Our customers keep small ground-living reptiles and invertebrates in rows on shelves, and they want to watch the animals without opening the box. We need a low, clear reptile enclosure for them, to be sold empty.

1. Volume is 2,000 a year. Aim for a factory cost of 35 euros or less, with no more than 5,000 euros spent on tooling.
2. Each box gets a shelf space 450 mm wide and 360 mm deep. Shelves are 200 mm apart. The box may be 165 mm high and must open where it stands, from the front.
3. Give the animal at least 1,100 cm² of floor. Rock hides must pass through a clear opening of at least 320 by 250 mm.
4. Empty mass: 2.5 kg or less.
5. The animal must be visible from every side and from above.
6. It holds damp soil, up to 50 mm deep in places, with contents of 2.5 kg in all. It must hold 20 mm of standing water, with no opening in the lowest 80 mm.
7. Air openings: at least 3,500 mm² in all, none wider than 4.5 mm. At least half of the top stays unbroken, to keep moisture in.
8. One hand opens it without tools. Release takes 15 N or less, and the empty box must not slide on the shelf. The cover comes off completely for cleaning.
9. It stays shut when the empty box is carried with any side down.
10. Off the shelf, boxes stack, with 10 kg on the lowest, and must not slide off each other.
11. The shut cover takes a hand leaning on it with 100 N. A stuck cover may be pulled with 50 N.
12. Rooms are at 20 to 30 °C. A lamp can warm the cover to 50 °C, and the air inside is damp.

**Design reasoning**

## What the shelf and the scales allow

The largest box that fits the shelf space, 450 by 360 mm, weighs about 2.7 kg in 4 mm acrylic, which breaks the 2.5 kg limit. I take 400 by 320 mm. Inside 4 mm walls that leaves 392 by 312 mm, or 1,223 cm² of floor. The body is 145 mm high, and 148 mm on its feet.

The main loads are 10 kg on the wall tops, a 100 N hand on the cover, a 50 N pull, and 2.5 kg of damp contents on the floor.

## Sheet or mould, and which sheet

| Option | Result |
|---|---|
| Moulded clear box | A mould this large costs far more than 5,000 euros |
| 3 mm glass | About 3.6 kg |
| 3 mm acrylic | Light, but a 3 mm magnet would have no floor left under it |
| 5 mm acrylic | 2.29 × 5/4 = 2.9 kg |
| **4 mm acrylic** | **2.29 kg** |

The cost and tooling aims therefore settle the process: flat pieces cut from one sheet and cemented. I choose extruded sheet, which runs from 3.8 to 4.2 mm. Cast sheet can vary by 0.8 mm, more than the lid's whole running clearance.

## Opening under a low shelf

Above the box there are 52 mm. A hinged lid over even the smallest permitted opening, 250 mm deep, needs 250 mm to swing. A loose lid would fit, but one hand at its front edge can't lift a plate this wide level, and it has to be put down somewhere. A lid that slides toward the keeper needs no headroom and can be left part open.

The lid is 391 by 316 mm. It rests on a runner along each side and on the front wall, which is cut lower so that the lid passes over it. A rail above each side edge holds it down. With the lid out, the opening between runners and ledges is 366 by 282 mm.

A hand will land on the half-open lid. With 156 mm of its depth inside, 100 N would bring the vent edges of a plain lid near 70 MPa, against a strength of 72 MPa (about 50 MPa at 50 °C), and the hand could be cut. A bar of 368 by 24 mm, cemented on top between the vents and the magnet seats, therefore stiffens the rear edge. It passes between the rails. At the lid's underside the section modulus rises from 416 to 904 mm³. The bending moment is 100 × 366/4 = 9,150 N·mm, so a vent edge sees 3 × 9,150/904 = 30 MPa. If the rear 50 mm carried it all, that would be 3 × 9,150/434 = 63 MPa. At the inner magnet seats the bending is a tenth less.

Past half travel the lid tips about the front wall, and its rear edge bears up on the rails. At 250 mm its centre of mass is 84 mm outside and its rear edge 66 mm inside. The rails then carry 6.1 × 84/66 = 7.8 N, and friction at 0.4 is 0.4 × (7.8 + 13.9) = 8.7 N. Beyond that the hand should carry the lid.

## A channel that doesn't depend on a steady hand

Strips cemented onto flat walls would sit wherever the worker held them. Instead each strip goes into a housing routed 1 mm deep and 4.3 mm high. The land left between two housings sets the channel at 4.7 mm, and thick cement takes up the difference in sheet thickness. The lid has 0.7 mm of headroom, or 0.4 mm with the thickest sheet and 0.1 mm of routing error.

Side play is 1 mm in all. A lid 30 °C warmer than the body grows 0.39 m × 0.07 × 30 = 0.8 mm, which leaves 0.2 mm.

The lid also sags between the runners. A plain strip spanning 366 mm drops 0.6 mm when new, and the bar lessens that at the rear edge. I allow for 3.7 mm with age and damp, an estimate still to be tested. The lid's rear edge therefore rides up onto the rear ledge over two 30° ramps, 3 mm high on the ledge and 1.5 mm on the lid. Together they take 4.5 mm.

## Holding it shut without a latch

A turn latch needs a second movement and a screw through a plate that cracks from its holes. Magnets let go with one steady pull.

Carried front down, the box asks the catch to hold the lid's 6.1 N. Four pairs of 5 × 3 mm discs should release at 9 to 10.5 N, an estimate to be tested. Two pairs would give about half, which is too little. The empty box slips on rubber feet at 0.8 × 2.29 × 9.81 = 18 N, so the catch lets go first.

Each disc sits in a blind seat behind 0.6 mm of acrylic. The pull presses it onto that floor, so no glue carries the pull, and epoxy behind it keeps damp out. The lid's discs stop 0.3 mm short of lining up, so they keep drawing the lid against the rear wall.

## Air in, soil and animals kept in

The walls have 116 vents and the lid 224, all 4 mm across: 340 × 12.57 = 4,270 mm². The lowest vent edge is 106 mm above the floor. The lid's vents form a double border round a solid middle of 337 by 205 mm, 56% of its area.

## Stacking on walls, not on the lid

An upper box lies on the side and rear wall tops and on two small front pads. Its feet hang 3 mm inside the rim, 1 mm above the rails, with 0.5 mm of play to the walls and pads. Even one side wall, taken as free-standing, buckles only at π² × 3,300 × 1,707 / (4 × 141²) = 700 N.

## Pieces and processes

| Piece | Material | Process |
|---|---|---|
| Floor | 4 mm extruded acrylic | Laser; plain outline, square edges |
| Front, rear and two side walls | same | Laser for vents, then outline; housings routed in one set-up, with round ends |
| Runners, top rails, front ledge, pads, grip, lid bar | same | Laser |
| End ledge | same | Laser; ramp routed |
| Two magnet blocks | same | Laser; seats and chamfer routed |
| Lid | same | Laser; seats and ramp routed top face down, so seat floors don't vary with the sheet; chamfer routed from above |
| Eight discs, four feet | Nickel-plated neodymium; rubber | Bought |

Laser-cut edges are annealed at 80 °C before cementing, because solvent crazes stressed acrylic.

## Order of assembly

1. Cement the strips into each wall while it lies flat. Those on either side of the channel are clamped toward a 4.7 mm gauge bar.
2. Add the pads to the rails and the grip to the lid. Cement the bar to the lid against a spacer, 15 mm in from the rear edge, so that it stops 1 mm short of the magnet blocks.
3. Stand the rear wall on the floor, then the sides, then the front, and run solvent into the seams. Leave for 24 hours.
4. Check polarity, drop in the magnets and fill the seats with epoxy. Annealing is over by then, so its heat can't weaken them.
5. Stick on the feet, test for leaks and slide in the lid.

## Check against the brief

| Need | Verdict |
|---|---|
| 1 Cost, tooling | Not costed; served by one sheet, no mould and standard magnets. Both sums must be worked out against 35 and 5,000 euros before release |
| 2 Space | Met: 400 × 320 × 148 mm; opens forward |
| 3 Floor, opening | Met: 1,223 cm²; 366 × 282 mm |
| 4 Mass | Met: 2.29 kg, about 2.41 kg in the thickest sheet |
| 5 View | Met: every panel is clear |
| 6 Soil, water | Openings met, 106 mm up. Floor met: 25 N × 312/8 over its 392 mm width gives 0.9 MPa, against some 5 MPa for lasting loads. Leaks to be tested |
| 7 Air | Met: 4,270 mm², 4 mm holes, 56% unbroken |
| 8 One hand | To be tested: 9 to 10.5 N expected, box slips at 18 N; lid comes out |
| 9 Stays shut | To be tested: 9 N expected against 6.1 N |
| 10 Stacking | Walls met: 700 N against 100 N; feet fenced on all sides. The pads' cemented joints are to be tested, as in the thickest sheet the pads stand 0.4 mm proud and take load first |
| 11 Hand, pull | Lid met, even without its bar: 100 × 366/4 over a 300 mm wide section gives 11 MPa, about 34 MPa at a vent edge, against about 50 MPa at 50 °C. Cemented joints to be tested |
| 12 Heat | Material met: acrylic serves to 70 °C. The lid's sag, its bow and the 0.2 mm of side play left when it is 30 °C warmer than the body are to be tested |

I accept these weak spots, apart from the half-open lid, the front edge and the missing outward stop. Those three stay open, and the model has no cure for them yet:

- **Stacked boxes:** only 4.7 mm remains above the lower grip, so the upper box must be lifted off to open the lower one.
- **Half-open lid:** it must not be leaned on. A hand will land there all the same and could be cut if the lid broke. Even with the bar, 100 N may bring the vent edges to 63 MPa, more than warm acrylic bears. Before release the lid's rear edge therefore needs a thicker bar, and must then be tested at 50 °C with a hand on it, at its vents and magnet seats alike.
- **Front edge:** no rail runs across it. A 10 N push from inside may open about 4 mm, to be tested. If it opens more than 4.5 mm, this edge needs a stiffening strip too.
- **No outward stop:** the lid can be pulled out by mistake. It could fall on the keeper, so before release it needs a stop short of half travel that a hand frees to take it off. How to build one that doesn't drag the box along has to be worked out and tested.
- **Thin sheet:** headroom grows to 0.9 mm, plus 0.1 mm of routing error.
- **Seat floors:** they put 1.2 mm between paired magnets, which costs pull.

design.py (build123d, millimetres) builds the pieces and their assembly, and ends with product, the parts list, where each made piece names the folder of its shop programs. Its other words: bodies: what moves as one, the first standing still; joins: how the copies of a body hold; joints: a tree, each at 0 in the pose drawn; holds_by: the pair that keeps a setting, or hand, or load; stops: copies that meet at the end of a range; order: each copy with the way it comes from, and how far; show: about six seconds of the product at work; comes_out: pulls right out; prop: only held or worked on; in_place: wound, tied or threaded where it sits; carries: the load of its use; yearly: how many are made in a year; spec: the ratings, loads, sizes and flows of such a product.

FILE: design.py
"""Clear acrylic terrarium with a sliding lid that four pairs of magnets hold shut."""

from math import cos, radians, sqrt, tan

from build123d import *


# Body
WIDTH, DEPTH, HEIGHT = 400, 320, 145
SHEET = 4  # every made piece is cut from this extruded acrylic sheet, 3.8 to 4.2 thick (ISO 7823-2)
INNER_WIDTH, INNER_DEPTH = WIDTH - 2 * SHEET, DEPTH - 2 * SHEET
WALL_CORNER = 1  # the side walls' upper corners, which a hand meets
SIDES = (-1, 1)

# Stacking: the upper box lies on the wall tops; its feet hang inside the walls and behind the two front pads.
# It covers the lower grip, and is lifted off to open that lid.
PAD = 10
FOOT, FOOT_TIP, FOOT_HEIGHT = 10, 8.4, 3  # standard self-adhesive rubber foot, which also grips the shelf
FOOT_PLAY = 0.5  # to the walls and pads of the box below
WALL_Z, TOP_Z = FOOT_HEIGHT + SHEET, FOOT_HEIGHT + HEIGHT

# Lid channel: a runner under and a rail over each side edge; ledges stiffen the front and rear walls.
# Each strip is cemented into a housing in its wall, so the routed land between two housings sets the channel.
HOUSING, HOUSING_DEPTH, HOUSING_CORNER = 4.3, 1, 2  # takes the thickest sheet, and thick cement fills the rest
HEADROOM = 0.7  # 0.4 is left with the thickest lid and 0.1 of routing error
SIDE_PLAY = 1  # in all
END_GAP = 0.6  # at each end of runners and ledges, so that runners always go between the walls and ledges between the runners
RUNNER_WIDTH, LEDGE_WIDTH, RAIL_WIDTH = 14, 16, 11
HOUSED_X, HOUSED_Y = INNER_WIDTH / 2 + HOUSING_DEPTH, INNER_DEPTH / 2 + HOUSING_DEPTH
RUNNER_LENGTH = INNER_DEPTH - 2 * END_GAP
LEDGE_LENGTH = 2 * (HOUSED_X - RUNNER_WIDTH - END_GAP)
PAD_Z = TOP_Z - SHEET
RAIL_Z = PAD_Z - SHEET
LID_Z = RAIL_Z - HEADROOM - SHEET
WALL_HEIGHT, FRONT_HEIGHT = TOP_Z - WALL_Z, LID_Z - WALL_Z

# Lead-ins: the lid's rear edge sags up to 3.7 with age and damp, and bows up under a lamp
LEDGE_RAMP, LID_RAMP, RAMP_ANGLE = 3, 1.5, 30  # together they lift it 4.5 onto the end ledge
CHAMFER = 1  # on top of that edge and under the blocks, leads it under rails and blocks

# Lid: shut, it meets the rear wall and ends flush with the front one
LID_WIDTH, LID_DEPTH = INNER_WIDTH - SIDE_PLAY, DEPTH - SHEET
LID_CORNER = 1  # leads the lid into its channel
GRIP_LENGTH, GRIP_WIDTH, GRIP_CORNER = 90, 10, 2  # finger strip on the lid's front edge
BAR_LENGTH, BAR_WIDTH = 368, 24  # stiffens the lid's rear edge for a hand on the half-open lid; passes between the rails
BAR_GAP = 1  # to the magnet blocks when the lid is shut
LID_OPEN = 160

# Vents: two rows in each wall, and the two outer rings of a grid in the lid
VENT, VENT_ROWS = 4, 2
VENT_DROP, VENT_ROW_PITCH = 23, 10
END_VENTS, END_PITCH = 15, 24.4
SIDE_VENTS, SIDE_PITCH = 14, 21
LID_COLUMNS, LID_ROWS = 35, 25
LID_PITCH_X, LID_PITCH_Y = 10.65, 9.5  # the rear row stays clear of the bar

# Catch: four discs in the lid run in under four discs in the two blocks and lift its rear edge against them.
# They pull with 15 N and let go at about 10 N along the slide: the lid weighs 6 N, and the empty box slips at 18 N.
MAGNET, MAGNET_HEIGHT, MAGNET_EDGE = 5, 3, 0.15
MAGNETS, MAGNET_PITCH = 4, 114
MAGNET_SEAT = 5.2  # takes a standard 5 x 3 disc with a glue gap
SEAT_FLOOR = 0.6  # the seats are blind at the rubbing faces: each disc is pulled onto its seat's floor
MAGNET_LEAD = 0.3  # short of lining up, so that they still pull toward the stop
BLOCK_LENGTH, BLOCK_WIDTH = 124, 15
BLOCK_Y = HOUSED_Y - BLOCK_WIDTH / 2
LID_MAGNET_Y = BLOCK_Y + SHEET / 2 - MAGNET_LEAD
BAR_Y = BLOCK_Y + (SHEET - BLOCK_WIDTH - BAR_WIDTH) / 2 - BAR_GAP  # from the lid's middle

# Bought furnishings stand on the sloping soil
SOIL_DEPTH, SOIL_SLOPE = 28, 5
LEAFY_AT, GRASS_AT, HIDE_AT = (-68, 76), (143, -108), (98, 68)
LEAFY_MAT, GRASS_MAT, MAT_HEIGHT = (66, 20), (34, 26), 4  # half axes
LEAF_THICKNESS, LEAF_ROOT, LEAF_DROOP, LEAF_BOW, GOLDEN_ANGLE = 0.8, 1.2, 0.15, 0.15, 137.5
LEAFY_TUFTS = [  # count, place, spread of roots, spread of tips, lean, height, leaf width, round head
    (11, (18, 4), (8, 6), (36, 12), (4, 42), 84, 9),
    (9, (-22, 6), (12, 6), (30, 16), (-2, 26), 56, 6, 12),
    (5, (-36, -4), (10, 4), (18, 10), (-2, 6), 32, 4, 10),
    (36, (0, 0), (62, 17), (14, 10), (0, 0), 18, 4),
]
GRASS_TUFTS = [(32, (0, 4), (16, 16), (36, 44), (0, 58), 98, 4), (32, (0, 0), (31, 23), (14, 16), (0, 0), 22, 3.5)]
HIDE_OUTLINE = [(-80, -32), (-40, -26), (0, -48), (44, -36), (72, -4), (74, 34), (20, 54), (-58, 34)]
HIDE_STRATA = [(0, 1, 0), (14, 0.95, 0), (20, 0.98, 0), (27, 0.8, 3), (34, 0.79, 3), (41, 0.6, 12), (48, 0.42, 18)]  # height, scale, shift
HIDE_MOUTH, HIDE_MOUTH_X = (30, 16), -40  # half axes
HIDE_CAVE_END = 30


def wall_vents(count, pitch):
    """Vent centres in a wall, from the middle of its lower edge."""
    top_row = WALL_HEIGHT - VENT_DROP
    return [((i - (count - 1) / 2) * pitch, top_row - row * VENT_ROW_PITCH) for row in range(VENT_ROWS) for i in range(count)]


def lid_vents():
    """Vent centres in the lid, from its middle."""
    return [
        ((i - (LID_COLUMNS - 1) / 2) * LID_PITCH_X, (j - (LID_ROWS - 1) / 2) * LID_PITCH_Y)
        for j in range(LID_ROWS)
        for i in range(LID_COLUMNS)
        if min(i, j, LID_COLUMNS - 1 - i, LID_ROWS - 1 - j) < VENT_ROWS
    ]


MAGNET_XS = [(i - (MAGNETS - 1) / 2) * MAGNET_PITCH for i in range(MAGNETS)]
LID_SEATS = [(x, LID_MAGNET_Y) for x in MAGNET_XS]
BLOCK_SEATS = [(-MAGNET_PITCH / 2, 0), (MAGNET_PITCH / 2, 0)]

# Housings: middle, height of the lower flank over the wall's foot, length of the strip, width
LOWER, UPPER = FRONT_HEIGHT - HOUSING, RAIL_Z - WALL_Z
SIDE_HOUSINGS = [(0, LOWER, RUNNER_LENGTH, HOUSING), (0, UPPER, INNER_DEPTH, HOUSING)]
REAR_HOUSINGS = [(0, LOWER, LEDGE_LENGTH, HOUSING), *[(s * MAGNET_PITCH, UPPER, BLOCK_LENGTH, HOUSING) for s in SIDES]]
FRONT_HOUSINGS = [(0, LOWER, LEDGE_LENGTH, HOUSING + HOUSING_CORNER)]  # open at the top


def plate(length, width, corner=0):
    with BuildPart() as part:
        with BuildSketch() as outline:
            Rectangle(length, width)
            if corner:
                fillet(outline.vertices(), corner)
        extrude(amount=SHEET)
    return part.part


def wall(length, height, vents, housings, corner=0):
    """Lies with its inner face up."""
    with BuildPart() as part:
        with BuildSketch() as outline:
            Rectangle(length, height, align=(Align.CENTER, Align.MIN))
            if corner:
                fillet(outline.vertices().group_by(Axis.Y)[-1], corner)
            with Locations(*vents):
                Circle(VENT / 2, mode=Mode.SUBTRACT)
        extrude(amount=SHEET)
        with BuildSketch(Plane.XY.offset(SHEET)):
            for x, low, strip, width in housings:
                with Locations((x, low + width / 2)):
                    RectangleRounded(strip + 2 * HOUSING_CORNER, width, HOUSING_CORNER)
        extrude(amount=-HOUSING_DEPTH, mode=Mode.SUBTRACT)
    return part.part


def make_floor():
    return plate(WIDTH, DEPTH)


def make_front_wall():
    return wall(INNER_WIDTH, FRONT_HEIGHT, wall_vents(END_VENTS, END_PITCH), FRONT_HOUSINGS)


def make_rear_wall():
    return wall(INNER_WIDTH, WALL_HEIGHT, wall_vents(END_VENTS, END_PITCH), REAR_HOUSINGS)


def make_side_wall():
    return wall(DEPTH, WALL_HEIGHT, wall_vents(SIDE_VENTS, SIDE_PITCH), SIDE_HOUSINGS, WALL_CORNER)


def make_runner():
    return plate(RUNNER_LENGTH, RUNNER_WIDTH)


def make_front_ledge():
    return plate(LEDGE_LENGTH, LEDGE_WIDTH)


def make_end_ledge():
    with BuildPart() as ledge:
        add(plate(LEDGE_LENGTH, LEDGE_WIDTH))
        front = ledge.faces().sort_by(Axis.Y)[0]
        chamfer(front.edges().sort_by(Axis.Z)[-1], LEDGE_RAMP, angle=90 - RAMP_ANGLE, reference=front)
    return ledge.part


def make_top_rail():
    return plate(INNER_DEPTH, RAIL_WIDTH)


def make_stacking_pad():
    return plate(PAD, PAD)


def make_magnet_block():
    with BuildPart() as block:
        add(plate(BLOCK_LENGTH, BLOCK_WIDTH))
        chamfer(block.edges().group_by(Axis.Y)[0].sort_by(Axis.Z)[0], CHAMFER)
        with Locations(Plane.XY.offset(SHEET)), Locations(*BLOCK_SEATS):
            Hole(MAGNET_SEAT / 2, SHEET - SEAT_FLOOR)
    return block.part


def make_grip():
    return plate(GRIP_LENGTH, GRIP_WIDTH, GRIP_CORNER)


def make_lid_bar():
    return plate(BAR_LENGTH, BAR_WIDTH, LID_CORNER)


def make_lid():
    with BuildPart() as lid:
        add(plate(LID_WIDTH, LID_DEPTH))
        rear = lid.faces().sort_by(Axis.Y)[-1]
        chamfer(rear.edges().sort_by(Axis.Z)[0], LID_RAMP, angle=90 - RAMP_ANGLE, reference=rear)
        chamfer(lid.edges().group_by(Axis.Y)[-1].sort_by(Axis.Z)[-1], CHAMFER)
        with BuildSketch():
            RectangleRounded(LID_WIDTH, LID_DEPTH, LID_CORNER)
            with Locations(*lid_vents()):
                Circle(VENT / 2, mode=Mode.SUBTRACT)
        extrude(amount=SHEET, mode=Mode.INTERSECT)
        with BuildSketch(), Locations(*LID_SEATS):
            Circle(MAGNET_SEAT / 2)
        extrude(amount=SHEET - SEAT_FLOOR, mode=Mode.SUBTRACT)
    return lid.part


def make_foot():
    with BuildPart() as foot:
        Cone(FOOT_TIP / 2, FOOT / 2, FOOT_HEIGHT, align=(Align.CENTER, Align.CENTER, Align.MAX))
    return foot.part


def make_magnet():
    """Standard N52 neodymium disc, magnetised along its axis; unlike poles face each other."""
    with BuildPart() as magnet:
        Cylinder(MAGNET / 2, MAGNET_HEIGHT, align=(Align.CENTER, Align.CENTER, Align.MIN))
        chamfer(magnet.edges().filter_by(GeomType.CIRCLE), MAGNET_EDGE)
    return magnet.part


def make_soil():
    half, rise = INNER_DEPTH / 2, INNER_DEPTH / 2 * tan(radians(SOIL_SLOPE))
    with BuildPart() as soil:
        with BuildSketch(Plane.YZ):
            Polygon((-half, 0), (half, 0), (half, SOIL_DEPTH + rise), (-half, SOIL_DEPTH - rise), align=None)
        extrude(amount=INNER_WIDTH / 2, both=True)
    return soil.part


def tuft(count, at, roots, tips, lean, height, width, head=0):
    """Leaves one behind the other, fanned over an oval; roots and tips are half axes, head is the radius of a round leaf."""
    leaves = []
    for i in range(count):
        y = (2 * i + 1) / count - 1
        x = cos(radians(i * GOLDEN_ANGLE)) * sqrt(1 - y * y)
        root = Vector(at[0] + roots[0] * x, at[1] + roots[1] * y, MAT_HEIGHT / 2)
        stem = Vector(lean[0] + tips[0] * x, lean[1] + tips[1] * y, height * (1 - LEAF_DROOP * (x * x + y * y)))
        length, bow = stem.length, -stem.X * LEAF_BOW
        with BuildPart() as leaf:
            with BuildSketch(Plane(root, x_dir=stem, z_dir=stem.cross(Axis.X.direction))):
                with BuildLine():
                    ThreePointArc((0, LEAF_ROOT / 2), (length / 2, bow + width / 2), (length, 0))
                    ThreePointArc((length, 0), (length / 2, bow - width / 2), (0, -LEAF_ROOT / 2))
                    Line((0, -LEAF_ROOT / 2), (0, LEAF_ROOT / 2))
                make_face()
                if head:
                    with Locations((length, 0)):
                        Circle(head)
            extrude(amount=LEAF_THICKNESS)
        leaves.append(leaf.part)
    return leaves


def plant(mat, tufts):
    """A plastic plant: tufts of flat leaves on an oval mat."""
    with BuildPart() as clump:
        with BuildSketch():
            Ellipse(*mat)
        extrude(amount=MAT_HEIGHT)
        for sizes in tufts:
            add(tuft(*sizes))
    return clump.part


def make_leafy_plant():
    return plant(LEAFY_MAT, LEAFY_TUFTS)


def make_grass_plant():
    return plant(GRASS_MAT, GRASS_TUFTS)


def make_rock_hide():
    with BuildPart() as hide:
        for height, size, shift in HIDE_STRATA:
            with BuildSketch(Plane.XY.offset(height)):
                Polygon(*[(x * size + shift, y * size) for x, y in HIDE_OUTLINE], align=None)
        loft(ruled=True)
        with BuildSketch(Plane.XZ.offset(-HIDE_CAVE_END)):
            with Locations((HIDE_MOUTH_X, 0)):
                Ellipse(*HIDE_MOUTH)
        extrude(amount=DEPTH, mode=Mode.SUBTRACT)
    return hide.part


LID_AT = Pos(0, -SHEET / 2 - LID_OPEN, LID_Z)
ON_SOIL = Pos(0, 0, WALL_Z + SOIL_DEPTH) * Rot(SOIL_SLOPE, 0, 0)
LEDGE_Y = HOUSED_Y - LEDGE_WIDTH / 2
FOOT_X, FOOT_Y = (INNER_WIDTH - FOOT) / 2 - FOOT_PLAY, (INNER_DEPTH - FOOT) / 2 - FOOT_PLAY

if __name__ == "__main__":
    side_wall, runner, rail = make_side_wall(), make_runner(), make_top_rail()
    pad, block, magnet, foot = make_stacking_pad(), make_magnet_block(), make_magnet(), make_foot()
    assembly = Compound(children=[
        Location((0, 0, FOOT_HEIGHT)) * make_floor(),  # Floor-1
        *[Location((s * FOOT_X, y, FOOT_HEIGHT)) * foot for s in SIDES for y in (PAD - FOOT_Y, FOOT_Y)],  # Foot
        Location((0, DEPTH / 2, WALL_Z), (90, 0, 0)) * make_rear_wall(),  # Rear wall-1
        Location((0, -DEPTH / 2, WALL_Z), (90, 180, 0)) * make_front_wall(),  # Front wall-1
        *[Location((s * WIDTH / 2, 0, WALL_Z), (90, -s * 90, 0)) * side_wall for s in SIDES],  # Side wall
        *[Location((s * (HOUSED_X - RUNNER_WIDTH / 2), 0, LID_Z - SHEET), (0, 0, 90)) * runner for s in SIDES],  # Runner
        Location((0, -LEDGE_Y, LID_Z - HOUSING)) * make_front_ledge(),  # Front ledge-1
        Location((0, LEDGE_Y, LID_Z - SHEET)) * make_end_ledge(),  # End ledge-1
        *[Location((s * (HOUSED_X - RAIL_WIDTH / 2), 0, RAIL_Z), (0, 0, 90)) * rail for s in SIDES],  # Top rail
        *[Location((s * (INNER_WIDTH - PAD) / 2, (PAD - INNER_DEPTH) / 2, PAD_Z)) * pad for s in SIDES],  # Stacking pad
        *[Location((s * MAGNET_PITCH, BLOCK_Y, RAIL_Z)) * block for s in SIDES],  # Magnet block
        *[Location((x, BLOCK_Y, RAIL_Z + SEAT_FLOOR)) * magnet for x in MAGNET_XS],  # Catch magnet
        LID_AT * make_lid(),  # Lid-1
        LID_AT * Pos(0, (GRIP_WIDTH - LID_DEPTH) / 2, SHEET) * make_grip(),  # Grip-1
        LID_AT * Pos(0, BAR_Y, SHEET) * make_lid_bar(),  # Lid bar-1
        *[LID_AT * Pos(x, y, SHEET - SEAT_FLOOR - MAGNET_HEIGHT) * magnet for x, y in LID_SEATS],  # Lid magnet
        Location((0, 0, WALL_Z)) * make_soil(),  # Soil-1
        ON_SOIL * Pos(*LEAFY_AT) * make_leafy_plant(),  # Leafy plant-1
        ON_SOIL * Pos(*GRASS_AT) * make_grass_plant(),  # Grass plant-1
        ON_SOIL * Pos(*HIDE_AT) * make_rock_hide(),  # Rock hide-1
    ])

MADE = ["Floor", "Front wall", "Rear wall", "Side wall", "Runner", "Front ledge", "End ledge", "Top rail", "Stacking pad", "Magnet block", "Lid", "Grip", "Lid bar"]
WALLS = ["Rear wall-1", "Side wall-1", "Side wall-2", "Front wall-1"]
FEET = [f"Foot-{n}" for n in range(1, 5)]
CATCH_MAGNETS = [f"Catch magnet-{n + 1}" for n in range(MAGNETS)]
LID_MAGNETS = [f"Lid magnet-{n + 1}" for n in range(MAGNETS)]
FURNISHINGS = ["Leafy plant-1", "Rock hide-1", "Grass plant-1"]
DISC = {"bought": f"MAGNET {MAGNET}x{MAGNET_HEIGHT}", "finish": "nickel"}
UP, DOWN, FRONT = [0, 0, 1], [0, 0, -1], [0, -1, 0]

GLUED = [
    *[(name, "Floor-1") for name in WALLS + FEET],
    *[(f"Side wall-{n}", other) for n in (1, 2) for other in ("Front wall-1", "Rear wall-1", f"Runner-{n}", f"Top rail-{n}")],
    ("Front ledge-1", "Front wall-1"),
    *[(strip, "Rear wall-1") for strip in ("End ledge-1", "Magnet block-1", "Magnet block-2", "Top rail-1", "Top rail-2")],
    *[(f"Stacking pad-{n}", f"{other}-{n}") for n in (1, 2) for other in ("Top rail", "Side wall")],
    *[(name, f"Magnet block-{i // 2 + 1}") for i, name in enumerate(CATCH_MAGNETS)],
    *[(name, "Lid-1") for name in ["Grip-1", "Lid bar-1", *LID_MAGNETS]],
]

product = {
    "name": "Acrylic terrarium with sliding magnetic lid",
    "yearly": 2000,
    "pieces": {
        **{name: {"folder": name.lower().replace(" ", "_"), "material": "acrylic", "finish": "clear"} for name in MADE},
        "Catch magnet": DISC,
        "Lid magnet": DISC,
        "Foot": {"bought": f"FOOT {FOOT}x{FOOT_HEIGHT}", "finish": "clear"},
        "Soil": {"bought": "coconut fibre substrate, 3.5 litres", "material": "coconut fibre", "finish": "#6e4a3c paint", "grams": 1700, "prop": True},
        "Leafy plant": {"bought": "plastic terrarium plant, broad leaves", "material": "LDPE", "finish": "#5cb82a plastic", "grams": 30, "prop": True},
        "Grass plant": {"bought": "plastic terrarium plant, grass", "material": "LDPE", "finish": "#55a630 plastic", "grams": 25, "prop": True},
        "Rock hide": {"bought": "resin rock hide, 150 mm", "material": "resin", "finish": "#8f897c paint", "grams": 300, "prop": True},
    },
    "bodies": {"box": ["Floor-1"], "lid": ["Lid-1", "Grip-1", "Lid bar-1", *LID_MAGNETS]},
    "joins": [*[[a, b, "glue"] for a, b in GLUED], ["Soil-1", "Floor-1", "rests"], *[[name, "Soil-1", "rests"] for name in FURNISHINGS]],
    "joints": [{"name": "slide", "type": "slide", "on": "box", "moves": "lid", "at": [0, 0, LID_Z], "axis": FRONT,
                "range": [-LID_OPEN, LID_DEPTH - LID_OPEN], "comes_out": True, "holds_by": ["Lid magnet-1", "Catch magnet-1"]}],
    "stops": [{"joint": "slide", "at": -LID_OPEN, "between": ["Lid-1", "Rear wall-1"]}],
    "order": [
        # Each wall gets its strips while it lies flat; they are clamped toward the channel on a gauge bar as high as the land
        {"group": "rear", "steps": [
            {"put": ["Rear wall-1"]},
            {"put": ["End ledge-1", "Magnet block-1", "Magnet block-2"], "from": FRONT, "travel": 20},
        ]},
        *[{"group": f"side {n}", "steps": [
            {"put": [f"Side wall-{n}"]},
            {"put": [f"Runner-{n}", f"Top rail-{n}"], "from": [-s, 0, 0], "travel": 20},
            {"put": [f"Stacking pad-{n}"], "from": UP, "travel": 20},
        ]} for n, s in enumerate(SIDES, 1)],
        {"group": "front", "steps": [{"put": ["Front wall-1"]}, {"put": ["Front ledge-1"], "from": UP, "travel": 20}]},
        {"put": ["Floor-1"]},
        {"put": ["@rear"], "from": UP, "travel": 20},
        *[{"put": [f"@side {n}"], "from": [s, 0, 0], "travel": 30} for n, s in enumerate(SIDES, 1)],
        {"put": ["@front"], "from": FRONT, "travel": 30},
        {"put": CATCH_MAGNETS, "from": UP, "travel": 20},
        {"put": FEET, "from": DOWN, "travel": 20},
        {"group": "lid", "steps": [
            {"put": ["Lid-1"]},
            {"put": ["Grip-1", "Lid bar-1"], "from": UP, "travel": 20},
            {"put": LID_MAGNETS, "from": DOWN, "travel": 20},
        ]},
        # The maker ships the box empty with its lid in; the keeper draws the lid out to furnish it
        {"put": ["Soil-1"], "in_place": "poured"},
        {"put": ["Leafy plant-1", "Rock hide-1"], "from": UP, "travel": HEIGHT},
        {"put": ["Grass plant-1"], "path": [[-30, 20, 3], [0, 0, HEIGHT]]},
        {"put": ["@lid"], "from": FRONT, "travel": DEPTH - LID_OPEN + 10},
    ],
    "show": [
        {"move": {"slide": -LID_OPEN}, "seconds": 1.5},
        {"move": {"slide": -LID_OPEN}, "seconds": 0.5},
        {"move": {"slide": 120}, "seconds": 2.5},
        {"move": {"slide": 0}, "seconds": 1.5},
    ],
    "carries": [{"on": ["Side wall-1", "Side wall-2", "Rear wall-1"], "newtons": 100}],  # stacked boxes
    "spec": {
        "size": [WIDTH, DEPTH + LID_OPEN, TOP_Z],
        "flows": [{"of": "air", "in": [0, -DEPTH / 2 + 1, TOP_Z - VENT_DROP], "out": [0, DEPTH / 2 - 1, TOP_Z - VENT_DROP], "bore": 3}],
        "loads": [  # a hand's pull on the grip, and a hand leaning on the lid over the box
            {"on": "Grip-1", "newtons": 50, "way": FRONT},
            {"on": "Lid-1", "newtons": 100, "way": DOWN, "at": [0, -LID_OPEN / 2, LID_Z + SHEET]},
        ],
    },
}
